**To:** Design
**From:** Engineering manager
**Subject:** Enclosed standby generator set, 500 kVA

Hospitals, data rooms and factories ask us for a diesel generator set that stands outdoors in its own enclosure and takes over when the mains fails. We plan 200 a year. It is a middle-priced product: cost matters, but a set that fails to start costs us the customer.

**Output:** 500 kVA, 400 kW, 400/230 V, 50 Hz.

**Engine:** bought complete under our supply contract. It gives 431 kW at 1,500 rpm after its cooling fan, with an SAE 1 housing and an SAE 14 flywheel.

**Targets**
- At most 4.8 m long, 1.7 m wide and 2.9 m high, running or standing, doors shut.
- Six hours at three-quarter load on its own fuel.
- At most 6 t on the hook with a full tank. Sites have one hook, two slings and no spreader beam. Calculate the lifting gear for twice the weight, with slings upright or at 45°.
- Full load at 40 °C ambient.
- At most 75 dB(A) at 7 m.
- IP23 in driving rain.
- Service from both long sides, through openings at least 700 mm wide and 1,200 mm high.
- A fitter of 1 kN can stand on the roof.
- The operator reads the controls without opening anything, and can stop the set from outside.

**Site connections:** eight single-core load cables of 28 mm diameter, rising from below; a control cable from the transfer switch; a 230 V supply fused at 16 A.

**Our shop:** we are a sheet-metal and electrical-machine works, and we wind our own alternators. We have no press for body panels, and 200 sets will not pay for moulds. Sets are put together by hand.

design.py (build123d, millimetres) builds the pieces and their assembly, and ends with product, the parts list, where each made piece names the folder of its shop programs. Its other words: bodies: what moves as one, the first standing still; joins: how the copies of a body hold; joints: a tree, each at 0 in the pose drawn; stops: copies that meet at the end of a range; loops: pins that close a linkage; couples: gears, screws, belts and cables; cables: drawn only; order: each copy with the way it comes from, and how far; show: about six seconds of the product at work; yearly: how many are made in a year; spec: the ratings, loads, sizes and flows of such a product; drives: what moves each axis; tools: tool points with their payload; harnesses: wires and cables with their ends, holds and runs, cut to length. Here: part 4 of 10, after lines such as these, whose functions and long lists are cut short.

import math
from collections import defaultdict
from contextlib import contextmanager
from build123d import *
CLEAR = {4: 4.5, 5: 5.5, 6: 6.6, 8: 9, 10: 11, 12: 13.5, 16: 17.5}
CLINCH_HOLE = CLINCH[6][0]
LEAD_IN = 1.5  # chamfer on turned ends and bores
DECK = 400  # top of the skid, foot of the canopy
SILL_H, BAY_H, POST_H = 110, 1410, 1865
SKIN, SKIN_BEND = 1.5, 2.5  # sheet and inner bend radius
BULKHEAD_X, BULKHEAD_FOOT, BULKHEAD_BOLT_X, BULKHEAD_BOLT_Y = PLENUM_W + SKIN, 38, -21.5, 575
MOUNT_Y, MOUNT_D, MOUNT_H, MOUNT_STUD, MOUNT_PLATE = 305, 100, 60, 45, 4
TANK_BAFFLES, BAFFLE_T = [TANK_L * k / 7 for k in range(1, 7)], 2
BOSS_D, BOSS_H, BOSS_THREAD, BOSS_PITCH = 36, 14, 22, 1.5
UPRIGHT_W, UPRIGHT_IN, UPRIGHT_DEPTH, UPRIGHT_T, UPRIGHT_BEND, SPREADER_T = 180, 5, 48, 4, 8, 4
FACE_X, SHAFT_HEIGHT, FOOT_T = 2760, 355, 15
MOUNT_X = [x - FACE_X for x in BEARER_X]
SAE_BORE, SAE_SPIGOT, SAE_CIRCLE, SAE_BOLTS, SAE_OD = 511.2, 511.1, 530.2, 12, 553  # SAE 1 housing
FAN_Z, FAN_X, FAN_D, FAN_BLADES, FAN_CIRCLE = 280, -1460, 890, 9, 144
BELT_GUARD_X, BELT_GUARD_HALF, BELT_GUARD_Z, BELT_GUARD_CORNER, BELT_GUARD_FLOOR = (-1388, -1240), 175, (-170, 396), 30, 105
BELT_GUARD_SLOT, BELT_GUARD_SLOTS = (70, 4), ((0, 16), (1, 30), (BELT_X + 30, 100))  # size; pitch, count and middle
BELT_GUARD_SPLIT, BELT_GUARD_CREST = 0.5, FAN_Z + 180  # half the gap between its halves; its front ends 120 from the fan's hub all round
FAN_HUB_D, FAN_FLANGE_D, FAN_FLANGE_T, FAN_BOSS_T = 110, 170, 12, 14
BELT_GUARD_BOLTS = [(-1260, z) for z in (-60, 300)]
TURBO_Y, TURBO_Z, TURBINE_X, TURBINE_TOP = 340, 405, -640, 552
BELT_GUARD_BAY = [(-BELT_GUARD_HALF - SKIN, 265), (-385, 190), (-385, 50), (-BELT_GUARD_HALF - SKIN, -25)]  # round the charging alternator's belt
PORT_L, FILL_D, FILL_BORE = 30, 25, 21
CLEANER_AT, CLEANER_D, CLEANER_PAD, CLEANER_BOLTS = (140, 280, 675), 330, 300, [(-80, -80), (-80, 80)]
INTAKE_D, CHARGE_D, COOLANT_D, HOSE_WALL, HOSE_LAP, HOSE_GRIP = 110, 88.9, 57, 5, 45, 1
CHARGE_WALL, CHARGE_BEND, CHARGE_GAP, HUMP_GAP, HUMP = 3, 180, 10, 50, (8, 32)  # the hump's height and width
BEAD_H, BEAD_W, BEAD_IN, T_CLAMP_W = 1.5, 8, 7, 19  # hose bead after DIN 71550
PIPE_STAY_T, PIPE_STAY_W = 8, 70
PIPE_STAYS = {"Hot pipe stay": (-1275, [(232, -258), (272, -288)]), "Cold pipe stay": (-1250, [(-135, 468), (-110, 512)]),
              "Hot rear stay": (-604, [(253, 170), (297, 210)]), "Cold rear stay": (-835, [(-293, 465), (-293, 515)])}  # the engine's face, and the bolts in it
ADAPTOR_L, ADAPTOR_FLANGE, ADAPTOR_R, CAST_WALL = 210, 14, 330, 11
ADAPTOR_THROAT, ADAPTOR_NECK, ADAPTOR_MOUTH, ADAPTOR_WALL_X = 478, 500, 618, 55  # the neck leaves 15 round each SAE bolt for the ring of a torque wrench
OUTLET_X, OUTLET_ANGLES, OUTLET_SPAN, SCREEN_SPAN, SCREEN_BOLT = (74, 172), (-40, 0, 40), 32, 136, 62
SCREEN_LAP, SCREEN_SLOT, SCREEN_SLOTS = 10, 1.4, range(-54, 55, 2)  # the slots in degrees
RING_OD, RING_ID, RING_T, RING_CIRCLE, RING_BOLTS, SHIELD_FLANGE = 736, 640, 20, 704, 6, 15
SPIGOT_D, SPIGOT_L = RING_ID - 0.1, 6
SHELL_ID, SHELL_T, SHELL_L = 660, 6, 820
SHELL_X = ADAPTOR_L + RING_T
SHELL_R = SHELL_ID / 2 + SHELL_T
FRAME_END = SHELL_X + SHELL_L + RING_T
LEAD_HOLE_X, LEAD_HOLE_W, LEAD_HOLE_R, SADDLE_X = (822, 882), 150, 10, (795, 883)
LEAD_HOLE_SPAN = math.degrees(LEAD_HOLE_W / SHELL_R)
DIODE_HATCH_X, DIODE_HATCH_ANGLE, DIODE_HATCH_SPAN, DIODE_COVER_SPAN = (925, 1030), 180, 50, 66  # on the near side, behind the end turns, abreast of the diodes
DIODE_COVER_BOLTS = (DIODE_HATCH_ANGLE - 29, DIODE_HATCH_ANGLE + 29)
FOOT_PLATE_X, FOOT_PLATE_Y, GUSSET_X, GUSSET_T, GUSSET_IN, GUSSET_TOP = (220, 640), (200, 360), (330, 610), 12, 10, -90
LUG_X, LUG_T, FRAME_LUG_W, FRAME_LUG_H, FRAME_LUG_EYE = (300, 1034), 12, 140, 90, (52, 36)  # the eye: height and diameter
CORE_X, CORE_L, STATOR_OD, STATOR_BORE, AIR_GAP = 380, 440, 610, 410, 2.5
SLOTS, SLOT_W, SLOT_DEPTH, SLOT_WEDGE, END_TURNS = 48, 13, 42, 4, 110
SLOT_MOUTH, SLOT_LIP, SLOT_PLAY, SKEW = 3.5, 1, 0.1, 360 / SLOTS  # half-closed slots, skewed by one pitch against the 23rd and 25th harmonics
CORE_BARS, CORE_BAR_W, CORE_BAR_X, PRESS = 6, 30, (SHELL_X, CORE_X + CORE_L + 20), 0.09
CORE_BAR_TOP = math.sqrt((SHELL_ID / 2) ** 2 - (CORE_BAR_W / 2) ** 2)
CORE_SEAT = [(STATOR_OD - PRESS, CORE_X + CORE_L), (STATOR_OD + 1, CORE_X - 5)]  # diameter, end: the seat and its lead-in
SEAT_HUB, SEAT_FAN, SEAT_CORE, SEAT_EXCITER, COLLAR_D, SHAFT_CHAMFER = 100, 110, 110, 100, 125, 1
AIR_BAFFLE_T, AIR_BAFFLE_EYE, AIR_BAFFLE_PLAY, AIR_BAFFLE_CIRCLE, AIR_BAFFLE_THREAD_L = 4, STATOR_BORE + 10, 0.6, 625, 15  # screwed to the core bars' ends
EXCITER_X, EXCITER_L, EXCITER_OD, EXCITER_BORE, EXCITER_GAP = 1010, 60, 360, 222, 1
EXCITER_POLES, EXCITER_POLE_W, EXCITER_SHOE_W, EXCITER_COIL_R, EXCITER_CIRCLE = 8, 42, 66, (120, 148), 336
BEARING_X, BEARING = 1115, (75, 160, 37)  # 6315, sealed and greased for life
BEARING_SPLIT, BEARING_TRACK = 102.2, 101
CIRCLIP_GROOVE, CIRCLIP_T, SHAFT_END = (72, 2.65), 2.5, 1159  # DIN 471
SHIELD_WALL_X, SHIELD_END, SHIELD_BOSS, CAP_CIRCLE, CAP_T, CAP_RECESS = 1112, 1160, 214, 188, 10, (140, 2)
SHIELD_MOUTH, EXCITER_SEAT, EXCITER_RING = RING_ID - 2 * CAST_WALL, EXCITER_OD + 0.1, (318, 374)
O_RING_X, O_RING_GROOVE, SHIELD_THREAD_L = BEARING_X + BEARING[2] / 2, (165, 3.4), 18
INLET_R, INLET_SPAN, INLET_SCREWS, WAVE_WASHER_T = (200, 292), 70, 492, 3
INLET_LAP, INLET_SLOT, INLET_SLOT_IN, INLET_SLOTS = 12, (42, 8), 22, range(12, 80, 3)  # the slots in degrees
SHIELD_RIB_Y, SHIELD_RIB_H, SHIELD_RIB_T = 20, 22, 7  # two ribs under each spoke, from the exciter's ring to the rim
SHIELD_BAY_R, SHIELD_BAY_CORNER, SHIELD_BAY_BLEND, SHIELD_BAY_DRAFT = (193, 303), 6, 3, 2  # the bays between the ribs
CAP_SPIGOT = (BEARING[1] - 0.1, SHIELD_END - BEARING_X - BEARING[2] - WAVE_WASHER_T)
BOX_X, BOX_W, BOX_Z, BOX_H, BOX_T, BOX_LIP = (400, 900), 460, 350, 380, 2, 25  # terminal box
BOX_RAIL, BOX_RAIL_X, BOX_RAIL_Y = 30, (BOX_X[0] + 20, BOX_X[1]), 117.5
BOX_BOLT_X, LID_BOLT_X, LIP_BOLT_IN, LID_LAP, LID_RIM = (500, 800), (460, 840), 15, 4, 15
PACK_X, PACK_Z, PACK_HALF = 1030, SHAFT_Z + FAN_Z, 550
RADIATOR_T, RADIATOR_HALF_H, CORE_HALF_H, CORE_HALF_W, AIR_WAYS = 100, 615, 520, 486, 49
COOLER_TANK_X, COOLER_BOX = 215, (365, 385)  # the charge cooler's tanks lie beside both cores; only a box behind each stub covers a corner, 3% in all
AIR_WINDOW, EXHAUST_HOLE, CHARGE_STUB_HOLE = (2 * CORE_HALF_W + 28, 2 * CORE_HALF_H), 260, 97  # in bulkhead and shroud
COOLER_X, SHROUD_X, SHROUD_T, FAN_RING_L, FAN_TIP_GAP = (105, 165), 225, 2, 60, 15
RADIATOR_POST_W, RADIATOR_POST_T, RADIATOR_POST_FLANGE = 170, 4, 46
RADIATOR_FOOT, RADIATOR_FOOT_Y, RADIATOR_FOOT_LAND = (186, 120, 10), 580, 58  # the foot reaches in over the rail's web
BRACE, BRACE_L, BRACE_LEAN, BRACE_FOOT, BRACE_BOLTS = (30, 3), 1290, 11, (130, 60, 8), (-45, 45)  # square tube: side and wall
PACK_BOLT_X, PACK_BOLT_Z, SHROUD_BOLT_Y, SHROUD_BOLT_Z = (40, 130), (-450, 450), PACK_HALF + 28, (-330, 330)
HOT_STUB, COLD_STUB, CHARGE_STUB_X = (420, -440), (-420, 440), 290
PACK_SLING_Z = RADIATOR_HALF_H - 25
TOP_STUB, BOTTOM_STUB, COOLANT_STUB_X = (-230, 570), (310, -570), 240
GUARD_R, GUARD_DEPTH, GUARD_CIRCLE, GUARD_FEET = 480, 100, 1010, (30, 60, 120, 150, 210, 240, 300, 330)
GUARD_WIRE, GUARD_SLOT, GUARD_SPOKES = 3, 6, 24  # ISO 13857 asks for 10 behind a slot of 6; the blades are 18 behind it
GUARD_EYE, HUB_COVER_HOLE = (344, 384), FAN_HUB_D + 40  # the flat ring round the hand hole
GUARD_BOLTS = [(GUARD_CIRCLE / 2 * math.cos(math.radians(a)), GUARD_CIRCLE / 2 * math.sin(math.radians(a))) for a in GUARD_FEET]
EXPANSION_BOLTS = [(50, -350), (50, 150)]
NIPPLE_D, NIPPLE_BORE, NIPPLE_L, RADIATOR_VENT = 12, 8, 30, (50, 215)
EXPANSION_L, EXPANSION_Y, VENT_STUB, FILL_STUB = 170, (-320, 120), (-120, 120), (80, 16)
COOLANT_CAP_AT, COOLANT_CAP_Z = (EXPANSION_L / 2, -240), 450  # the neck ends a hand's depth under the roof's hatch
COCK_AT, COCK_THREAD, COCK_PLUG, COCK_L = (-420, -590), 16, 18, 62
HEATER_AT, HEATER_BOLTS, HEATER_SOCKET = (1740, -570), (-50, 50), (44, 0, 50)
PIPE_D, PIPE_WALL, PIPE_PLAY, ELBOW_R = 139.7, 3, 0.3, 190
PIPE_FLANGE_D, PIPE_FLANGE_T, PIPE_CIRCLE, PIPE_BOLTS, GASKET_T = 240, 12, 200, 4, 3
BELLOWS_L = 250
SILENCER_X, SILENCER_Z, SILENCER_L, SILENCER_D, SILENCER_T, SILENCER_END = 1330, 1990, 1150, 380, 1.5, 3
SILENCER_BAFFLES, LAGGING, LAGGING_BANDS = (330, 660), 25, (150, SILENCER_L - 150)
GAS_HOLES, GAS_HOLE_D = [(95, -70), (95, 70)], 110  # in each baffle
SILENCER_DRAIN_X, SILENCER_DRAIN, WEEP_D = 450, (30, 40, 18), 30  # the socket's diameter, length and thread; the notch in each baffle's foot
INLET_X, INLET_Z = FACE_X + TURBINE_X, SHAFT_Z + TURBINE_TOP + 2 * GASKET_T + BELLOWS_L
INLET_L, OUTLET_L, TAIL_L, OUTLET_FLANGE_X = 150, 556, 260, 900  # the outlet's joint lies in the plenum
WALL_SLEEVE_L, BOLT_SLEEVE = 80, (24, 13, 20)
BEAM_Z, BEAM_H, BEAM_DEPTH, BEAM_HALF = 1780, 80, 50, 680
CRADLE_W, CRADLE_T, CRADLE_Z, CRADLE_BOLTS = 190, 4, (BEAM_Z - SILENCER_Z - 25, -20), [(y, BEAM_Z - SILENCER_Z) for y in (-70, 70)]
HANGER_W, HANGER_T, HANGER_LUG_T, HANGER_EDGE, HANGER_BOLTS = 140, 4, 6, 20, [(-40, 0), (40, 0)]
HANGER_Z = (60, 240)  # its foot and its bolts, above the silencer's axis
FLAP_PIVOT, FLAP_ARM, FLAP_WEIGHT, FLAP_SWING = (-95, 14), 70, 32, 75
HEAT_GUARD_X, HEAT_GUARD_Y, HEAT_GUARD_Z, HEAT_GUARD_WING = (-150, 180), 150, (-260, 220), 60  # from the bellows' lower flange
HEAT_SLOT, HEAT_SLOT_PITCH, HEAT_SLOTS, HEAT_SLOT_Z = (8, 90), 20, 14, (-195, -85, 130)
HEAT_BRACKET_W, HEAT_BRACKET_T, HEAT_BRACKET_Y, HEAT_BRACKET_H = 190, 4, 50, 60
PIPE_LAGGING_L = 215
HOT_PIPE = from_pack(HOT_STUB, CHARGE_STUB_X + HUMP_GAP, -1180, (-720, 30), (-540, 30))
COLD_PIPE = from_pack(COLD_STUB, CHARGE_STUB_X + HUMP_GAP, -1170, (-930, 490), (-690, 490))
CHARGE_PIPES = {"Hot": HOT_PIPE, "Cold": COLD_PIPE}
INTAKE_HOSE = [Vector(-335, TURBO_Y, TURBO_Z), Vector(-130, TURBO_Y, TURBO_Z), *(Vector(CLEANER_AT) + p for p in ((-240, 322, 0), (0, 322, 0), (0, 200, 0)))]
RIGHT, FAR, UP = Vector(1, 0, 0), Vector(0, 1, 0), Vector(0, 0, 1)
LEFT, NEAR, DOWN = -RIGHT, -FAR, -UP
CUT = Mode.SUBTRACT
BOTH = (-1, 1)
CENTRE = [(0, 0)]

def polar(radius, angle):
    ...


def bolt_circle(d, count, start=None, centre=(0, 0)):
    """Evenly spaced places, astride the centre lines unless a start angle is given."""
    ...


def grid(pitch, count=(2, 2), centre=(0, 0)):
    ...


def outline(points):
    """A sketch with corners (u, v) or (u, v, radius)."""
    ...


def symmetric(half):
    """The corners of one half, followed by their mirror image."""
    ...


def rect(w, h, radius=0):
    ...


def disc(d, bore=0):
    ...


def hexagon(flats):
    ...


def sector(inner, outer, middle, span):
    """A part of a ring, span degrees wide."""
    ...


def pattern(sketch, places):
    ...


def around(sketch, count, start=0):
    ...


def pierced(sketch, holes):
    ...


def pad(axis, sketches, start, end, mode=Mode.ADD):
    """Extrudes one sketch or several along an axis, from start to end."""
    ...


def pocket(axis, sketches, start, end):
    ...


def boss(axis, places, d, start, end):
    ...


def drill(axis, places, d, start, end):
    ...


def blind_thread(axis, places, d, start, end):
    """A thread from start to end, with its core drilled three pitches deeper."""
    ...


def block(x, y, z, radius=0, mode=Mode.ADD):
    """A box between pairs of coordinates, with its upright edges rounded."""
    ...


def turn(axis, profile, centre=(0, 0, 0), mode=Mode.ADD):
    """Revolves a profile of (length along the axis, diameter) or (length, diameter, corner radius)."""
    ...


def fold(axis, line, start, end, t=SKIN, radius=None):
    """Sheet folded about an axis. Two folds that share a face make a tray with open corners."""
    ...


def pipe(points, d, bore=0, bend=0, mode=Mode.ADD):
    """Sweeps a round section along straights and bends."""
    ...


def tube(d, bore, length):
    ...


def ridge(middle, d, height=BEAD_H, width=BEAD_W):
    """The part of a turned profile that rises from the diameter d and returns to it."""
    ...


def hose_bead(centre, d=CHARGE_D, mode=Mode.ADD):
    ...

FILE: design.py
def make_water_separator():
    with BuildPart() as separator:  # element, bowl and drain valve
        turn("Z", [(0, 0), (0, 111), (-10, 111), (-10, 108), (-150, 108), (-150, 112), (-162, 112), (-162, 100), (-215, 92, 20), (-215, 22), (-235, 22), (-235, 8), (-245, 8), (-245, 0)])
    return separator.part


def make_sump_pump():
    with BuildPart() as pump:
        turn("Z", [(0, 0), (0, 24), (30, 24), (30, 52, 6), (200, 52), (200, 60), (225, 60, 6), (225, 12), (260, 12), (260, 0)])
        boss("X", [(0, 262)], 20, -40, 40)
        boss("X", [(0, 180)], 16, -50, 0)
        block((-20, 20), (-34, 0), (70, 120))
        pad("Y", Pos(0, 12) * hexagon(27), -15, 0)  # union of the suction pipe
    return pump.part


def make_air_cleaner():
    x, y, z = CLEANER_AT
    mouth, r = INTAKE_HOSE[-1].Y + HOSE_LAP - y, CLEANER_D / 2
    with BuildPart() as cleaner:  # with its bands and bracket
        turn("Y", [(-300, 0), (-300, CLEANER_D + 14, 20), (-240, CLEANER_D + 14), (-240, CLEANER_D), (180, CLEANER_D, 25), (180, INTAKE_D),
                   (mouth, INTAKE_D), (mouth, 100), (-150, 100), (-150, 0)], CLEANER_AT)
        for strap in (y - 235, y + 20):
            boss("Y", [(x, z)], CLEANER_D + 6, strap, strap + 30)
        boss("Z", [(x, y - 125)], 130, z, z + r + 45)
        drill("Z", [(x, y - 125)], 120, z, z + r + 45)
        block((-120, x - r + 4), (-110, 110), (CLEANER_PAD, CLEANER_PAD + 6))
        pad("X", outline([(-110, CLEANER_PAD), (110, CLEANER_PAD), (y + 60, z - 50), (y + 60, z + 50), (y - 240, z + 50), (y - 240, z - 80), (-110, CLEANER_PAD + 100)]), x - r - 4, x - r + 4)
        pad("Y", outline([(-115, CLEANER_PAD), (x - r, CLEANER_PAD), (x - r, z - 90)]), 42, 48)
        drill("Z", CLEANER_BOLTS, CLEAR[10], CLEANER_PAD, CLEANER_PAD + 6)
    return cleaner.part


def make_hose(way, stub, bend):
    with BuildPart() as hose:
        pipe([point - way[0] for point in way], stub + 2 * HOSE_WALL, stub - HOSE_GRIP, bend)
    return hose.part


def charge_sleeve(gap, hump=None):
    """Drawn as it sits over the two beads."""
    length, bore, outside = 2 * HOSE_LAP + gap, CHARGE_D - HOSE_GRIP, CHARGE_D + 2 * HOSE_WALL

    def wall(d):
        return [(0, d), *ridge(HOSE_LAP - BEAD_IN, d), *(ridge(length / 2, d, *hump) if hump else []), *ridge(length - HOSE_LAP + BEAD_IN, d), (length, d)]

    with BuildPart() as hose:
        turn("Z", wall(outside) + wall(bore)[::-1])
    return hose.part


def make_charge_hose():
    return charge_sleeve(CHARGE_GAP)


def make_hump_hose():
    """Takes the engine's movement against the charge cooler."""
    return charge_sleeve(HUMP_GAP, HUMP)


def make_t_bolt_clamp():
    d = CHARGE_D + 2 * HOSE_WALL - HOSE_GRIP
    bolt = (d / 2 + 7, 0)
    with BuildPart() as clamp:
        pad("Z", disc(d + 2), -T_CLAMP_W / 2, T_CLAMP_W / 2)
        pad("Z", pattern(rect(18, 11, 5), grid((0, 30), (1, 2), (d / 2 + 4, 0))), -T_CLAMP_W / 2, T_CLAMP_W / 2)
        boss("Y", [bolt], 6, -15, 36)
        pad("Y", Pos(*bolt) * hexagon(10), 20, 28)
        drill("Z", CENTRE, d, -T_CLAMP_W / 2, T_CLAMP_W / 2)
    return clamp.part


def charge_pipe(way, beads=True):
    with BuildPart() as piece:
        pipe([point - way[0] for point in way], CHARGE_D, CHARGE_D - 2 * CHARGE_WALL, CHARGE_BEND)
        for centre in (RIGHT * BEAD_IN, way[-1] - way[0] + LEFT * BEAD_IN) if beads else ():
            hose_bead(centre)
            hose_bead(centre, CHARGE_D - 2 * CHARGE_WALL, CUT)
    return piece.part


def stay_axis(name):
    """Where the pipe passes a stay."""
    kind, end, _ = name.split()
    _, y, z = CHARGE_PIPES[kind][-1 if end == "rear" else 0]
    return Vector(y, z)


def pipe_stay(name):
    """Welded to a charge pipe, and bolted to the engine."""
    bolts, axis = PIPE_STAYS[name][1], stay_axis(name)
    reach = (Vector(*bolts[0]) + Vector(*bolts[1])) / 2 - axis
    end, half = reach.length + PIPE_STAY_W / 2, PIPE_STAY_W / 2
    with BuildPart() as stay:
        pad("X", Pos(axis) * Rot(0, 0, math.degrees(math.atan2(reach.Y, reach.X))) * outline([(0, -half), (end, -half - 8, 15), (end, half + 8, 15), (0, half)]), -PIPE_STAY_T, 0)
        drill("X", [axis], CHARGE_D, -PIPE_STAY_T, 0)
        drill("X", bolts, CLEAR[10], -PIPE_STAY_T, 0)
    return stay.part


def make_hot_pipe_stay():
    return pipe_stay("Hot pipe stay")


def make_cold_pipe_stay():
    return pipe_stay("Cold pipe stay")


def make_hot_rear_stay():
    return pipe_stay("Hot rear stay")


def make_cold_rear_stay():
    return pipe_stay("Cold rear stay")


def make_hot_charge_pipe():
    return charge_pipe(HOT_PIPE)


def make_cold_charge_pipe():
    return charge_pipe(COLD_PIPE)


def belt_guard_edge(side, low, high=BELT_GUARD_Z[1]):
    """One half's edge; the far one runs up to the split, the near one down from it."""
    half = BELT_GUARD_HALF + SKIN
    foot, *hood = [(side * y, z) for y, z in ((half, low), (half, high - BELT_GUARD_CORNER), (half - BELT_GUARD_CORNER, high), (BELT_GUARD_SPLIT, high))]
    return [foot, *hood] if side > 0 else [*hood[::-1], *BELT_GUARD_BAY, foot]


def belt_guard(side):
    wall = side * (BELT_GUARD_HALF + SKIN)
    with BuildPart() as guard:
        fold("X", belt_guard_edge(side, BELT_GUARD_Z[0]), *BELT_GUARD_X)
        drill("Y", BELT_GUARD_BOLTS, CLEAR[8], 0, wall)
        if side > 0:
            pocket("Y", pattern(rect(*BELT_GUARD_SLOT), grid(*BELT_GUARD_SLOTS)), 0, wall)
    return guard.part


def make_near_belt_guard():
    return belt_guard(-1)


def make_far_belt_guard():
    return belt_guard(1)


def belt_guard_front(side):
    """Closes one half of the guard round the fan's hub; the near one also carries the floor under the crankshaft's damper."""
    face, low, half = BELT_GUARD_X[0] - SKIN, BELT_GUARD_Z[0], BELT_GUARD_HALF - BELT_GUARD_SPLIT
    sill = low + BELT_GUARD_CORNER + (side + 1) * BELT_GUARD_SPLIT
    with BuildPart() as front:
        pad("X", outline([*belt_guard_edge(side, sill, BELT_GUARD_CREST), (side * BELT_GUARD_SPLIT, sill)]), face, face + SKIN)
        if side < 0:
            fold("Y", [(face, sill), (face, low), (face + BELT_GUARD_FLOOR, low)], -half, half)
        drill("X", [(0, FAN_Z)], FAN_HUB_D + 8, face, face + SKIN)
    return front.part


def make_near_guard_front():
    return belt_guard_front(-1)


def make_far_guard_front():
    return belt_guard_front(1)


# ================================================================ cooling pack
def make_fan():
    with BuildPart() as blade:
        for radius, chord, angle in ((130, 85, 38), (FAN_D / 2 - 10, 190, 22)):
            with BuildSketch(Plane.XY.offset(radius)):
                Rectangle(5, chord, rotation=angle)
        loft(ruled=True)
    with BuildPart() as fan:
        turn("X", [(0, 50.1), (0, 250), (30, 250), (30, 300), (-34, 300), (-34, 250), (-FAN_BOSS_T, 250), (-FAN_BOSS_T, 50.1)])
        add([Pos(-2, 0, 0) * Rot(360 * k / FAN_BLADES, 0, 0) * blade.part for k in range(FAN_BLADES)])
        drill("X", bolt_circle(FAN_CIRCLE, 6), 8, -FAN_BOSS_T, 0)
    return fan.part


HUB_COVER_BOLTS = bolt_circle(sum(GUARD_EYE) / 2, 4, -45)


def make_fan_guard():
    face, pitch, eye = GUARD_DEPTH - 4, GUARD_WIRE + GUARD_SLOT, GUARD_EYE[1] // 2  # square wires
    spoke = outline([(eye - 2, -2), (GUARD_R + 5, -2), (GUARD_R + 5, 2), (eye - 2, 2)])
    with BuildPart() as guard:
        pad("X", [Rot(0, 0, a) * Pos(GUARD_R + 17, 0) * rect(46, 22) for a in GUARD_FEET], 0, 3)
        drill("X", GUARD_BOLTS, CLEAR[6], 0, 3)
        pad("X", around(Pos(GUARD_R + 2, 0) * rect(6, 4), GUARD_SPOKES), 0, GUARD_DEPTH)
        pad("X", around(spoke, GUARD_SPOKES), face - 2, GUARD_DEPTH)
        pad("X", disc(*GUARD_EYE[::-1]), face - 2, GUARD_DEPTH)
        drill("X", HUB_COVER_BOLTS, 6, face - 2, GUARD_DEPTH)
        rings = [(face, r) for r in range(GUARD_R, eye, -pitch)] + [(x, GUARD_R) for x in range(GUARD_SLOT, face, pitch)]
        extrude([Plane.YZ.offset(x).location * disc(2 * r, 2 * (r - GUARD_WIRE)) for x, r in rings], amount=GUARD_WIRE, dir=RIGHT)
    return guard.part


def make_hub_cover():
    """Two of these close the hand hole in the fan guard."""
    with BuildPart() as cover:
        pad("X", disc(GUARD_EYE[1], HUB_COVER_HOLE), 0, SKIN)
        block((0, SKIN), (-GUARD_R, BELT_GUARD_SPLIT), (-GUARD_R, GUARD_R), mode=CUT)
        drill("X", HUB_COVER_BOLTS[:2], CLEAR[6], 0, SKIN)
    return cover.part


def side_threads(x):
    for s in BOTH:
        drill("Y", [(x, z) for z in PACK_BOLT_Z], 10, s * (PACK_HALF - 20), s * PACK_HALF)


def make_radiator():
    header, stubs = (CORE_HALF_H + 6, RADIATOR_HALF_H - 6), (TOP_STUB, BOTTOM_STUB)
    with BuildPart() as radiator:
        pad("Y", Pos(RADIATOR_T / 2, 0) * rect(RADIATOR_T, 2 * RADIATOR_HALF_H, 12), -PACK_HALF, PACK_HALF)
        pocket("X", pattern(rect(11, 2 * CORE_HALF_H), grid((20, 0), (AIR_WAYS, 1))), 0, RADIATOR_T)  # air ways between the tubes
        for s in BOTH:  # top and bottom tank
            block((6, RADIATOR_T - 10), (25 - PACK_HALF, PACK_HALF - 25), [s * z for z in header], mode=CUT)
        pocket("Z", pattern(rect(RADIATOR_T - 24, 6), grid((0, 20), (1, AIR_WAYS - 1), (RADIATOR_T / 2, 0))), -header[0], header[0])
        boss("Z", EXPANSION_BOLTS, 20, RADIATOR_HALF_H - 22, header[1])
        boss("X", stubs, COOLANT_D, RADIATOR_T, COOLANT_STUB_X)
        boss("Z", [RADIATOR_VENT], NIPPLE_D, RADIATOR_HALF_H, RADIATOR_HALF_H + NIPPLE_L)
        drill("Z", [RADIATOR_VENT], NIPPLE_BORE, header[1], RADIATOR_HALF_H + NIPPLE_L)
        for places, bore in ((stubs, COOLANT_D - 6), ([COCK_AT], COCK_THREAD)):
            drill("X", places, bore, RADIATOR_T - 10, COOLANT_STUB_X)
        side_threads(PACK_BOLT_X[0])
        drill("Z", EXPANSION_BOLTS, 8, RADIATOR_HALF_H - 16, RADIATOR_HALF_H)
    return radiator.part


def make_drain_cock():
    with BuildPart() as cock:
        pad("Z", hexagon(24), 0, 2 * COCK_PLUG)
        boss("Z", CENTRE, COCK_THREAD, -10, 0)
        boss("Z", CENTRE, NIPPLE_D, 0, COCK_L)
        drill("Z", CENTRE, NIPPLE_BORE, -10, COCK_L)
        drill("Y", [(0, COCK_PLUG)], 16.1, -12, 12)
    return cock.part


def make_drain_cock_plug():
    with BuildPart() as plug:
        turn("Y", [(-16, 0), (-16, 20), (-12.1, 20), (-12.1, 16), (12.1, 16), (12.1, 20), (18, 20), (18, 0)], (0, 0, COCK_PLUG))
        pad("Y", Pos(0, COCK_PLUG) * rect(32, 6, 2), 18, 32)
        drill("X", [(0, COCK_PLUG)], NIPPLE_BORE, -10, 10)
    return plug.part


def make_charge_cooler():
    (front, back), edge, end, wall = COOLER_X, PACK_HALF - 5, CORE_HALF_H - 5, 4
    with BuildPart() as cooler:
        pad("X", rect(2 * PACK_HALF, 2 * CORE_HALF_H, 15), front, back)
        pocket("X", pattern(rect(2 * CORE_HALF_W, 16), grid((0, 28), (1, 36))), front, back)
        for inset, mode in ((0, Mode.ADD), (wall, CUT)):  # the side tanks, each with the box behind its stub
            inner, outer, box_y, box_z = CORE_HALF_W + inset, edge - inset, COOLER_BOX[0] + inset, -COOLER_BOX[1] - inset
            tank = outline([(box_y, inset - end), (outer, inset - end), (outer, end - inset), (inner, end - inset), (inner, box_z), (box_y, box_z)])
            pad("X", around(tank, 2), front + inset, COOLER_TANK_X - inset, mode)
        pocket("Y", pattern(rect(48, 8), grid((0, 28), (1, 35), ((front + back) / 2, 0))), -CORE_HALF_W - wall, CORE_HALF_W + wall)  # tubes
        boss("X", [HOT_STUB, COLD_STUB], CHARGE_D, COOLER_TANK_X, CHARGE_STUB_X)
        for stub in (HOT_STUB, COLD_STUB):
            hose_bead((CHARGE_STUB_X - BEAD_IN, *stub))
        drill("X", [HOT_STUB, COLD_STUB], CHARGE_D - 6, COOLER_TANK_X - wall, CHARGE_STUB_X)
        for s in BOTH:
            boss("Y", [(PACK_BOLT_X[1], z) for z in PACK_BOLT_Z], 22, s * (PACK_HALF - 26), s * edge)
        side_threads(PACK_BOLT_X[1])
    return cooler.part


def make_radiator_post():
    half = RADIATOR_POST_W / 2
    with BuildPart() as post:
        fold("Z", symmetric([(-half, RADIATOR_POST_FLANGE), (-half, 0)]), DECK + RADIATOR_FOOT[2] - PACK_Z, RADIATOR_HALF_H, RADIATOR_POST_T)
        drill("Y", [(x - half, z) for x in PACK_BOLT_X for z in PACK_BOLT_Z], CLEAR[10], 0, RADIATOR_POST_T)
        drill("X", [(SHROUD_BOLT_Y - PACK_HALF, z) for z in SHROUD_BOLT_Z], CLEAR[8], -half, half)
        drill("X", [(SHROUD_BOLT_Y - PACK_HALF, PACK_SLING_Z)], CLEAR[12], -half, half)  # for the shackles that lift the pack
    return post.part


def make_radiator_foot():
    width, depth, t = RADIATOR_FOOT
    with BuildPart() as foot:
        block((-width / 2, width / 2), (-RADIATOR_FOOT_LAND, depth - RADIATOR_FOOT_LAND), (0, t), 4)
        drill("Z", [(x - RADIATOR_POST_W / 2, RADIATOR_FOOT_Y - PACK_HALF) for x in PACK_BOLT_X], CLEAR[10], 0, t)
    return foot.part


def make_radiator_brace():
    """Square tube, mitred at its foot; its head is welded across the edge of the post's flange."""
    side, wall = BRACE
    with BuildPart() as brace:
        pad("Z", pierced(rect(side, side, 2 * wall), [rect(side - 2 * wall, side - 2 * wall, wall)]), -side, BRACE_L)
        split(bisect_by=Plane.XY.rotated((0, BRACE_LEAN, 0)))
    return brace.part


def make_brace_foot():
    length, width, t = BRACE_FOOT
    with BuildPart() as foot:
        pad("Z", rect(length, width, t), 0, t)
        drill("Z", [(x, 0) for x in BRACE_BOLTS], CLEAR[10], 0, t)
    return foot.part


def make_fan_shroud():
    lip, edge, bend = RADIATOR_POST_W + SHROUD_T, PACK_HALF + RADIATOR_POST_FLANGE - RADIATOR_POST_T, 2 * SHROUD_T
    through = (SHROUD_X - SHROUD_T, SHROUD_X)
    with BuildPart() as shroud:
        fold("Z", [(lip, -edge), (lip, -PACK_HALF), (SHROUD_X, -PACK_HALF), (SHROUD_X, PACK_HALF), (lip, PACK_HALF), (lip, edge)], bend - CORE_HALF_H, CORE_HALF_H - bend, SHROUD_T)
        fold("Y", [(lip - 5, -CORE_HALF_H), (SHROUD_X, -CORE_HALF_H), (SHROUD_X, CORE_HALF_H), (lip - 5, CORE_HALF_H)], bend - PACK_HALF, PACK_HALF - bend, SHROUD_T)
        drill("X", CENTRE, FAN_D + 2 * FAN_TIP_GAP, *through)
        drill("X", [HOT_STUB, COLD_STUB], CHARGE_STUB_HOLE, *through)
        drill("X", GUARD_BOLTS, CLINCH_HOLE, *through)
        drill("X", [(s * SHROUD_BOLT_Y, z) for s in BOTH for z in SHROUD_BOLT_Z], CLEAR[8], lip - SHROUD_T, lip)
    return shroud.part


def make_fan_ring():
    bore = FAN_D + 2 * FAN_TIP_GAP
    return tube(bore + 2 * SHROUD_T, bore, FAN_RING_L)


def make_expansion_tank():
    (near, far), radiator_vent = EXPANSION_Y, [(RADIATOR_VENT[0], VENT_STUB[1])]
    with BuildPart() as tank:
        block((0, EXPANSION_L), EXPANSION_Y, (0, 155), 25)
        fillet(tank.faces().sort_by(Axis.Z)[-1].edges(), 8)
        block((4, EXPANSION_L - 4), (near + 4, far - 4), (4, 149), 21, CUT)
        block((20, 80), (-370, 170), (0, 4), 10)
        boss("Z", [COOLANT_CAP_AT], 58, 155, COOLANT_CAP_Z)
        boss("Z", [COOLANT_CAP_AT], 68, COOLANT_CAP_Z, COOLANT_CAP_Z + 30)  # pressure cap
        drill("Z", [COOLANT_CAP_AT], 48, 149, COOLANT_CAP_Z)
        for stub, d, bore in ((VENT_STUB, NIPPLE_D, NIPPLE_BORE), (FILL_STUB, FILL_D, FILL_BORE)):
            boss("X", [stub], d, EXPANSION_L, EXPANSION_L + NIPPLE_L)
            drill("X", [stub], bore, EXPANSION_L - 4, EXPANSION_L + NIPPLE_L)
        boss("Y", radiator_vent, NIPPLE_D, far, far + NIPPLE_L)
        drill("Y", radiator_vent, NIPPLE_BORE, far - 4, far + NIPPLE_L)
        drill("Z", EXPANSION_BOLTS, CLEAR[8], 0, 4)
    return tank.part


def make_radiator_gasket():
    with BuildPart() as gasket:
        pad("X", pierced(rect(2 * PACK_HALF + 80, 2 * CORE_HALF_H + 100), [rect(*AIR_WINDOW)]), BULKHEAD_X + SKIN - PACK_X, 0)
    return gasket.part


def make_coolant_heater():
    with BuildPart() as heater:
        pad("Z", rect(130, 70, 8), 0, 3)
        turn("Z", [(3, 0), (3, 68), (60, 68), (60, 62), (210, 62, 15), (210, 16), (240, 16), (240, 0)])
        boss("Y", [(0, 90)], 16, 0, 60)
        boss("X", [HEATER_SOCKET[1:]], 18, 0, HEATER_SOCKET[0])
        drill("Z", [(x, 0) for x in HEATER_BOLTS], CLEAR[8], 0, 3)
    return heater.part


# ================================================================ exhaust
def flange_ring(bore, start, end):
    pad("Z", pierced(disc(PIPE_FLANGE_D), [disc(bore), *pattern(disc(CLEAR[12]), bolt_circle(PIPE_CIRCLE, PIPE_BOLTS))]), start, end)


def make_exhaust_flange():
    with BuildPart() as flange:
        flange_ring(PIPE_D + PIPE_PLAY, 0, PIPE_FLANGE_T)
    return flange.part


def make_exhaust_gasket():
    with BuildPart() as gasket:
        flange_ring(PIPE_D + PIPE_PLAY, 0, GASKET_T)
    return gasket.part


def make_exhaust_bellows():
    folds = [point for z in range(60, 190, 16) for point in ((z, PIPE_D), (z + 2, 164), (z + 8, 164), (z + 10, PIPE_D))]
    with BuildPart() as bellows:
        turn("Z", [(0, 130), (0, PIPE_D), *folds, (BELLOWS_L, PIPE_D), (BELLOWS_L, 130)])
        for z in (0, BELLOWS_L - PIPE_FLANGE_T):
            flange_ring(130, z, z + PIPE_FLANGE_T)
    return bellows.part


def exhaust_pipe(length):
    return tube(PIPE_D, PIPE_D - 2 * PIPE_WALL, length)


def make_silencer_inlet():
    return exhaust_pipe(INLET_L)


def make_silencer_outlet():
    return exhaust_pipe(OUTLET_L)


def make_tail_pipe():
    return exhaust_pipe(TAIL_L)


def make_exhaust_elbow():
    with BuildPart() as elbow:
        pipe([(ELBOW_R, 0, 0), (0, 0, 0), (0, 0, ELBOW_R)], PIPE_D, PIPE_D - 2 * PIPE_WALL, ELBOW_R)
    return elbow.part


def silencer_wrap(d, bore, play):
    with BuildPart() as wrap:
        pad("X", disc(d, bore), 0, SILENCER_L)
        drill("Z", [(INLET_X - SILENCER_X, 0)], PIPE_D + play, -d / 2, 0)
        drill("Z", [(SILENCER_DRAIN_X, 0)], SILENCER_DRAIN[0] + play, -d / 2, 0)
    return wrap.part


def make_silencer_shell():
    return silencer_wrap(SILENCER_D, SILENCER_D - 2 * SILENCER_T, PIPE_PLAY)


def make_silencer_lagging():
    return silencer_wrap(SILENCER_D + 2 * LAGGING, SILENCER_D - HOSE_GRIP, 10)


def make_pipe_lagging():
    with BuildPart() as half:
        pad("X", sector((PIPE_D - HOSE_GRIP) / 2, PIPE_D / 2 + LAGGING, 90, 180), -PIPE_LAGGING_L, 0)
    return half.part


def make_heat_guard():
    """Keeps a hand that works at the filters off turbine and bellows."""
    (left, right), (low, high), face = HEAT_GUARD_X, HEAT_GUARD_Z, HEAT_GUARD_Y + SKIN
    slots = [slot for z in HEAT_SLOT_Z for slot in grid((HEAT_SLOT_PITCH, 0), (HEAT_SLOTS, 1), ((left + right) / 2, z))]
    with BuildPart() as guard:
        fold("Z", [(right, face - 15), (right, face), (left, face), (left, face - HEAT_GUARD_WING)], low, high)
        pocket("Y", pattern(rect(*HEAT_SLOT), slots), HEAT_GUARD_Y, face)
    return guard.part


def make_heat_guard_bracket():
    with BuildPart() as bracket:
        fold("X", [(HEAT_BRACKET_Y, 0), (HEAT_GUARD_Y, 0), (HEAT_GUARD_Y, HEAT_BRACKET_H)], -HEAT_BRACKET_W / 2, HEAT_BRACKET_W / 2, HEAT_BRACKET_T)
        drill("Z", CENTRE, PIPE_D + 16, 0, HEAT_BRACKET_T)
        drill("Z", bolt_circle(PIPE_CIRCLE, PIPE_BOLTS)[:2], CLEAR[12], 0, HEAT_BRACKET_T)
    return bracket.part


def make_silencer_back():
    return tube(SILENCER_D, 0, SILENCER_END)


def make_silencer_front():
    return tube(SILENCER_D, PIPE_D + PIPE_PLAY, SILENCER_END)


def make_silencer_baffle():
    d = SILENCER_D - 2 * SILENCER_T - PIPE_PLAY
    with BuildPart() as baffle:
        boss("Z", CENTRE, d, 0, BAFFLE_T)
        drill("Z", GAS_HOLES, GAS_HOLE_D, 0, BAFFLE_T)
        drill("Z", bolt_circle(d, 2, 0), WEEP_D, 0, BAFFLE_T)  # either way up, it lets water through to the drain
    return baffle.part


def make_silencer_drain():
    """Its top is flush with the silencer's floor, and its plug stands clear of the lagging."""
    d, length, thread = SILENCER_DRAIN
    with BuildPart() as socket:
        pad("Z", disc(d), 0, length)
        chamfer(socket.edges().sort_by(Axis.Z)[-1], SHAFT_CHAMFER)
        drill("Z", CENTRE, BOSS_THREAD - BOSS_PITCH, 0, length)
        drill("Z", CENTRE, BOSS_THREAD, length - thread, length)
    return socket.part


def hanger_plate(low, high, start, end):
    """Origin: between the hanger's two bolts."""
    with BuildPart() as plate:
        pad("X", Pos(0, (low + high) / 2) * rect(HANGER_W, high - low, 3), start, end)
        drill("X", HANGER_BOLTS, CLEAR[12], start, end)
    return plate.part


def make_silencer_hanger():
    return hanger_plate(HANGER_Z[0] - HANGER_Z[1], HANGER_EDGE, 0, HANGER_T)


def make_hanger_pad():
    """Keeps the silencer's heat from the portal."""
    return hanger_plate(-HANGER_EDGE, HANGER_EDGE, -GASKET_T, 0)


def make_hanger_lug():
    return hanger_plate(-HANGER_EDGE, DECK + POST_H - SPREADER_T - SILENCER_Z - HANGER_Z[1], 0, HANGER_LUG_T)


def make_bulkhead_sleeve():
    return tube(EXHAUST_HOLE + 2 * SKIN, EXHAUST_HOLE, WALL_SLEEVE_L)


def make_sleeve_lagging():
    """60 mm of it lie between the pipe and the coated sheet."""
    return tube(EXHAUST_HOLE, PIPE_D - HOSE_GRIP, WALL_SLEEVE_L)


def make_bulkhead_beam():
    """With the bulkhead it makes a box, which carries the exhaust's cradle."""
    half = BEAM_H / 2
    with BuildPart() as beam:
        fold("Y", [(0, half), (-BEAM_DEPTH, half), (-BEAM_DEPTH, -half), (0, -half)], -BEAM_HALF, BEAM_HALF)
        drill("X", [(TURBO_Y + y, 0) for y, _ in CRADLE_BOLTS], CLINCH_HOLE, -BEAM_DEPTH, SKIN - BEAM_DEPTH)
    return beam.part


def make_exhaust_cradle():
    """The outlet pipe slides in it as it grows; it stands in the radiator's air, and is cool at its bolts."""
    with BuildPart() as cradle:
        pad("X", Pos(0, sum(CRADLE_Z) / 2) * rect(CRADLE_W, CRADLE_Z[1] - CRADLE_Z[0], 8), -CRADLE_T, 0)
        drill("X", [(0, 1)], PIPE_D + 2, -CRADLE_T, 0)
        drill("X", CRADLE_BOLTS, CLEAR[6], -CRADLE_T, 0)
    return cradle.part


def make_bolt_sleeve():
    return tube(*BOLT_SLEEVE)


def make_rain_cap_collar():
    weight_open = Vector(*FLAP_PIVOT) + polar(FLAP_ARM, 180 + FLAP_SWING)
    with BuildPart() as collar:
        pad("Y", outline([(-60, -50), (-60, -5), (-84, -5), (-84, 25, 10), (-106, 25, 10), (-106, -50)]), -9, 9)
        block((-110, -76), (-5, 5), (-50, 25), mode=CUT)
        drill("Y", [weight_open], FLAP_WEIGHT, -9, 9)  # the counterweight's stop
        boss("Y", [FLAP_PIVOT], 8, -9, 9)
        boss("Z", CENTRE, PIPE_D + 6, -50, -5)
        block((0, 95), (-6, 6), (-40, -15))
        drill("Z", CENTRE, PIPE_D, -50, 0)
    return collar.part


def make_rain_flap():
    weight = (FLAP_PIVOT[0] - FLAP_ARM, FLAP_PIVOT[1])
    with BuildPart() as flap:
        boss("Z", CENTRE, PIPE_D + 20, 0, 2)
        pad("Y", outline([(50, 2), (50, 8), (-80, 22), (weight[0], 22), (weight[0], 6), (-80, 6), (-76, 2)]), -4.9, 4.9)
        boss("Y", [weight], FLAP_WEIGHT, -20, 20)
        drill("Y", [FLAP_PIVOT], 8.2, -5, 5)
    return flap.part

# ================================================================ alternator: frame and stator
def make_frame_shell():
    with BuildPart() as shell:
        pad("X", disc(2 * SHELL_R, SHELL_ID), SHELL_X, SHELL_X + SHELL_L)
        pocket("X", sector(SHELL_R - 20, SHELL_R + 10, 90, LEAD_HOLE_SPAN), *LEAD_HOLE_X)
        pocket("X", sector(SHELL_R - 20, SHELL_R + 10, DIODE_HATCH_ANGLE, DIODE_HATCH_SPAN), *DIODE_HATCH_X)
        radial_holes(DIODE_COVER_BOLTS, 6, SHELL_ID / 2 - 1, SHELL_R + 1, DIODE_HATCH_X)
    return shell.part


def make_diode_cover():
    with BuildPart() as cover:
        pad("X", sector(SHELL_R, SHELL_R + SKIN, DIODE_HATCH_ANGLE, DIODE_COVER_SPAN), DIODE_HATCH_X[0] - SCREEN_LAP, DIODE_HATCH_X[1] + SCREEN_LAP)
        radial_holes(DIODE_COVER_BOLTS, CLEAR[6], SHELL_R - 1, SHELL_R + 3, DIODE_HATCH_X)
    return cover.part


def make_frame_ring():
    with BuildPart() as ring:
        pad("X", disc(RING_OD, RING_ID), 0, RING_T)
        drill("X", bolt_circle(RING_CIRCLE, RING_BOLTS), 12, 0, RING_T)
    return ring.part


def make_core_bar():
    with BuildPart() as bar:
        block(CORE_BAR_X, (-CORE_BAR_W / 2, CORE_BAR_W / 2), (CORE_BAR_TOP - CORE_BAR_W, CORE_BAR_TOP))
        for d, end in CORE_SEAT:  # bored after welding; the rest is the core's stop
            drill("X", CENTRE, d, CORE_BAR_X[0], end)
        blind_thread("X", [(0, AIR_BAFFLE_CIRCLE / 2)], 6, SHELL_X, SHELL_X + AIR_BAFFLE_THREAD_L)
    return bar.part


def make_alternator_foot():
    half = (FOOT_PLATE_Y[1] - FOOT_PLATE_Y[0]) / 2
    with BuildPart() as foot:
        block(FOOT_PLATE_X, FOOT_PLATE_Y, (-FOOT_T / 2, FOOT_T / 2), half / 8)
        drill("Z", [(x, MOUNT_Y) for x in MOUNT_X[1:]], CLEAR[16], -FOOT_T, FOOT_T)
    return foot.part


def make_foot_gusset():
    inner, outer, low = FOOT_PLATE_Y[0] + GUSSET_IN, FOOT_PLATE_Y[1] - GUSSET_IN, FOOT_T - SHAFT_HEIGHT
    with BuildPart() as gusset:
        pad("X", outline([(inner, low), (outer, low), (outer - GUSSET_IN, GUSSET_TOP), (inner, GUSSET_TOP)]), -GUSSET_T / 2, GUSSET_T / 2)
        drill("X", CENTRE, 2 * SHELL_R, -GUSSET_T, GUSSET_T)
    return gusset.part


def make_frame_lug():
    with BuildPart() as lug:
        pad("X", outline(symmetric([(FRAME_LUG_W / 2, SHELL_R - 20), (FRAME_LUG_W / 4, SHELL_R + FRAME_LUG_H, 30)])), 0, LUG_T)
        drill("X", CENTRE, 2 * SHELL_R, 0, LUG_T)
        drill("X", [(0, SHELL_R + FRAME_LUG_EYE[0])], FRAME_LUG_EYE[1], 0, LUG_T)
    return lug.part


def make_box_rail():
    with BuildPart() as bar:
        block(BOX_RAIL_X, (-BOX_RAIL / 2, BOX_RAIL / 2), (-BOX_RAIL, 0))
        drill("Z", [(x, 0) for x in BOX_BOLT_X], 8, -BOX_RAIL, 0)
    return bar.part


def make_box_saddle():
    """With the rails, two of these close the leads' way from the frame into the terminal box."""
    with BuildPart() as saddle:
        pad("X", Pos(0, BOX_Z - BOX_RAIL) * rect(2 * BOX_RAIL_Y - BOX_RAIL - 1, 2 * BOX_RAIL), 0, LUG_T)
        drill("X", CENTRE, 2 * SHELL_R, 0, LUG_T)
    return saddle.part


AIR_BAFFLE_SCREWS = bolt_circle(AIR_BAFFLE_CIRCLE, CORE_BARS, 0)


def make_air_baffle():
    """Covers the open side of the fan's blades, so that the fan draws its 1 m3/s through the machine. The rotor passes its eye; it comes out for a rewind."""
    with BuildPart() as baffle:
        pad("X", disc(RING_ID - AIR_BAFFLE_PLAY, AIR_BAFFLE_EYE), -AIR_BAFFLE_T, 0)
        drill("X", AIR_BAFFLE_SCREWS, CLEAR[6], -AIR_BAFFLE_T, 0)
    return baffle.part


def slot_half(face, way, depth, width, mouth, wedge):
    """One side of a half-closed slot, from under the tooth's lip to its floor; it runs from the radius face outward (1) or inward (-1)."""
    return [(mouth / 2, face + way * SLOT_LIP), (width / 2, face + way * wedge), (width / 2, face + way * depth)]


STATOR_SLOT = slot_half(STATOR_BORE / 2, 1, SLOT_DEPTH, SLOT_W, SLOT_MOUTH, SLOT_WEDGE)


def skewed_slots(section, mode=Mode.ADD):
    slot = Solid.extrude_linear_with_rotation(Plane.YZ.location * section, (0, 0, 0), RIGHT * CORE_L, SKEW)
    add([Rot(360 * k / SLOTS, 0, 0) * slot for k in range(SLOTS)], mode=mode)


def make_stator_core():
    with BuildPart() as core:
        pad("X", disc(STATOR_OD, STATOR_BORE), 0, CORE_L)
        skewed_slots(outline(symmetric([(SLOT_MOUTH / 2, STATOR_BORE / 2 - 1), *STATOR_SLOT])), CUT)
    return core.part


def end_turns(length, overhang, inner, outer):
    for x, way in ((0, -1), (length, 1)):
        tip, radius = x + way * overhang, min((outer - inner) / 5, overhang / 4)
        turn("X", [(x + way * overhang / 6, inner), (x + way * overhang / 6, outer, radius), (tip, outer, radius), (tip, inner, radius)])


def make_stator_winding():
    """Three phases, two layers, two-thirds pitch: eight conductors a slot, four paths, sixteen turns a phase.

    Six more turns in the slots of phase U, from the star point to the lead Z, give the regulator 86 V.
    In each slot an aramid liner wraps the wires, and a glass wedge under the teeth's lips shuts them in; both are drawn as part of the winding
    """
    with BuildPart() as winding:
        bundle = outline(symmetric([(u - SLOT_PLAY, v) for u, v in STATOR_SLOT]))
        skewed_slots(bundle)
        for x, way in ((0, -1), (CORE_L, 1)):
            pad("X", around(bundle, SLOTS), x, x + way * END_TURNS / 3)
        end_turns(CORE_L, END_TURNS, STATOR_BORE + 6, STATOR_BORE + 130)
    return winding.part


SCREEN_BOLTS = [middle + s * SCREEN_BOLT for middle in (0, 180) for s in BOTH]


def radial_holes(angles, d, inner, outer, window=OUTLET_X):
    with Locations(*(Plane((sum(window) / 2, *polar((inner + outer) / 2, a)), z_dir=(0, *polar(1, a))) for a in angles)):
        Cylinder(d / 2, outer - inner, mode=CUT)


def outlet_windows():
    pocket("X", [sector(ADAPTOR_R - 20, ADAPTOR_R + 20, side + a, OUTLET_SPAN) for side in (0, 180) for a in OUTLET_ANGLES], *OUTLET_X)


def adaptor_body():
    barrel, flange, end, wall = 2 * ADAPTOR_R, ADAPTOR_L - SHIELD_FLANGE, ADAPTOR_L + SPIGOT_L, ADAPTOR_WALL_X
    room = barrel - 2 * CAST_WALL
    turn("X", [(-SPIGOT_L, ADAPTOR_THROAT), (-SPIGOT_L, SAE_SPIGOT - 2), (1 - SPIGOT_L, SAE_SPIGOT), (0, SAE_SPIGOT), (0, SAE_OD), (ADAPTOR_FLANGE, SAE_OD),  # SAE 1 adaptor
               (ADAPTOR_FLANGE, ADAPTOR_NECK), (wall, ADAPTOR_NECK, 4), (wall + 1, barrel - 8), (wall + 5, barrel), (flange, barrel), (flange, RING_OD), (ADAPTOR_L, RING_OD),
               (ADAPTOR_L, SPIGOT_D), (end - LEAD_IN, SPIGOT_D), (end, SPIGOT_D - 2 * LEAD_IN), (end, ADAPTOR_MOUTH),
               (flange, ADAPTOR_MOUTH, 4), (flange - 8, room, 4), (wall + CAST_WALL + 1, room, 5), (wall + CAST_WALL - 1, ADAPTOR_THROAT, 12)])


def make_adaptor():
    with BuildPart() as adaptor:
        adaptor_body()
        outlet_windows()
        drill("X", bolt_circle(SAE_CIRCLE, SAE_BOLTS), CLEAR[10], 0, ADAPTOR_FLANGE)
        drill("X", bolt_circle(RING_CIRCLE, RING_BOLTS), CLEAR[12], ADAPTOR_L - SHIELD_FLANGE, ADAPTOR_L)
        radial_holes(SCREEN_BOLTS, 6, ADAPTOR_R - CAST_WALL - 1, ADAPTOR_R + 1)
    return adaptor.part


def make_outlet_screen():
    with BuildPart() as screen:
        pad("X", sector(ADAPTOR_R, ADAPTOR_R + SKIN, 0, SCREEN_SPAN), OUTLET_X[0] - SCREEN_LAP, OUTLET_X[1] + SCREEN_LAP)
        pocket("X", [sector(ADAPTOR_R - 1, ADAPTOR_R + 3, a, SCREEN_SLOT) for a in SCREEN_SLOTS], *OUTLET_X)
        radial_holes(SCREEN_BOLTS[:2], CLEAR[6], ADAPTOR_R - 1, ADAPTOR_R + 3)
    return screen.part


def rear_shield_body():
    face, lip, wall, bore = FRAME_END, FRAME_END - SPIGOT_L, SHIELD_WALL_X, BEARING[1]
    back, mouth, crest = wall + CAST_WALL, wall - SPIGOT_L, wall - SHIELD_RIB_H
    turn("X", [(lip, SHIELD_MOUTH), (lip, SPIGOT_D - 2 * LEAD_IN), (lip + LEAD_IN, SPIGOT_D), (face, SPIGOT_D), (face, RING_OD), (face + SHIELD_FLANGE, RING_OD),
               (face + SHIELD_FLANGE, RING_ID + 2, 5), (back, RING_ID - 2, 10), (back, SHIELD_BOSS + 2, 8), (SHIELD_END, SHIELD_BOSS), (SHIELD_END, bore),
               (mouth + LEAD_IN, bore), (mouth, bore + 2 * LEAD_IN), (mouth, SHIELD_BOSS - 12), (wall, SHIELD_BOSS, 4),
               (wall, EXCITER_RING[0] - 4, 5), (face, EXCITER_RING[0]), (face, EXCITER_SEAT), (lip, EXCITER_SEAT), (lip, EXCITER_RING[1]),
               (crest, EXCITER_RING[1] + 1, 3), (crest, SHIELD_MOUTH - 1, 3)])
    (inner, outer), flank = SHIELD_BAY_R, SHIELD_RIB_Y + SHIELD_RIB_T / 2
    with BuildSketch(Plane.YZ.offset(crest)) as bays:
        Circle(outer)
        Circle(inner, mode=CUT)
        with PolarLocations((inner + outer) / 2, 4):
            Rectangle(outer, 2 * flank, mode=CUT)
            Rectangle(outer - inner, 2 * (flank - SHIELD_RIB_T))
        fillet(bays.vertices(), SHIELD_BAY_CORNER)
    extrude(bays.sketch, amount=SHIELD_RIB_H, taper=SHIELD_BAY_DRAFT, mode=CUT)
    floors = edges().filter_by_position(Axis.X, wall - 0.1, wall + 0.1)
    fillet([edge for edge in floors if not edge.is_closed], SHIELD_BAY_BLEND)
    pocket("X", around(sector(*INLET_R, 45, INLET_SPAN), 4), wall, back)


def make_rear_shield():
    with BuildPart() as shield:
        rear_shield_body()
        drill("X", CENTRE, O_RING_GROOVE[0], *(O_RING_X + s * O_RING_GROOVE[1] / 2 for s in BOTH))
        drill("X", bolt_circle(RING_CIRCLE, RING_BOLTS), CLEAR[12], FRAME_END, FRAME_END + SHIELD_FLANGE)
        drill("X", bolt_circle(INLET_SCREWS, 4, 0), 6, SHIELD_WALL_X, SHIELD_WALL_X + CAST_WALL)
        blind_thread("X", bolt_circle(EXCITER_CIRCLE, 4), 6, FRAME_END, FRAME_END + SHIELD_THREAD_L)
        blind_thread("X", bolt_circle(CAP_CIRCLE, 4), 8, SHIELD_END, SHIELD_END - SHIELD_THREAD_L)
    return shield.part


def make_inlet_screen():
    slots = [slot for r in (INLET_R[0] + INLET_SLOT_IN, INLET_R[1] - INLET_SLOT_IN) for a in INLET_SLOTS for slot in around(Pos(r, 0) * rect(*INLET_SLOT), 4, a)]
    with BuildPart() as screen:
        pad("X", pierced(disc(2 * (INLET_R[1] + INLET_LAP)), [disc(2 * (INLET_R[0] - INLET_LAP)), *slots, *pattern(disc(CLEAR[6]), bolt_circle(INLET_SCREWS, 4, 0))]), 0, SKIN)
    return screen.part


def make_bearing_cap():
    (spigot, reach), (recess, depth) = CAP_SPIGOT, CAP_RECESS
    with BuildPart() as cap:
        turn("X", [(depth, 0), (depth, recess), (-reach, recess), (-reach, spigot - 2 * LEAD_IN), (LEAD_IN - reach, spigot), (0, spigot), (0, SHIELD_BOSS),
                   (CAP_T - LEAD_IN, SHIELD_BOSS), (CAP_T, SHIELD_BOSS - 2 * LEAD_IN), (CAP_T, 0)])
        drill("X", bolt_circle(CAP_CIRCLE, 4), CLEAR[8], 0, CAP_T)
    return cap.part


def make_bearing_circlip():
    root = CIRCLIP_GROOVE[0]
    with BuildPart() as circlip:
        pad("X", sector(root / 2, root / 2 + 7, 90, 345), 0, CIRCLIP_T)
    return circlip.part


def make_bearing_inner_ring():
    bore, _, width = BEARING
    with BuildPart() as ring:
        pad("Z", disc(BEARING_SPLIT, bore), 0, width)
        pocket("Z", disc(BEARING_SPLIT, BEARING_TRACK), width / 3, 2 * width / 3)  # the balls' track
    return ring.part


def make_bearing_outer_ring():
    _, outside, width = BEARING
    with BuildPart() as ring:
        pad("Z", disc(outside, BEARING_SPLIT + 0.1), 0, width)
        pad("Z", disc(outside, BEARING_TRACK + 0.1), width / 3 + 0.05, 2 * width / 3 - 0.05)
    return ring.part


def make_wave_washer():
    return tube(BEARING[1] - 0.4, BEARING[1] - 20, WAVE_WASHER_T)


def make_bearing_o_ring():
    with BuildPart() as ring:
        Torus(BEARING[1] / 2 + 1.5, 1.5)
    return ring.part


def make_exciter_field_core():
    shoe, yoke = EXCITER_COIL_R
    pole = outline(symmetric([(EXCITER_SHOE_W / 2, shoe - 20), (EXCITER_SHOE_W / 2, shoe), (EXCITER_POLE_W / 2, shoe), (EXCITER_POLE_W / 2, yoke)]))
    with BuildPart() as core:
        pad("X", pierced(disc(EXCITER_OD), [outline(bolt_circle(2 * yoke / math.cos(math.pi / EXCITER_POLES), EXCITER_POLES))]), 0, EXCITER_L)
        pad("X", around(pole, EXCITER_POLES), 0, EXCITER_L)
        drill("X", CENTRE, EXCITER_BORE, 0, EXCITER_L)
        drill("X", bolt_circle(EXCITER_CIRCLE, 4), CLEAR[6], 0, EXCITER_L)
    return core.part


def round_the_exciter_pole(inner, outer):
    """A ring between two distances from the pole."""
    outside, inside = (rect(EXCITER_L + 2 * out, EXCITER_POLE_W + 2 * out, out) for out in (outer, inner))
    return pierced(outside, [inside])
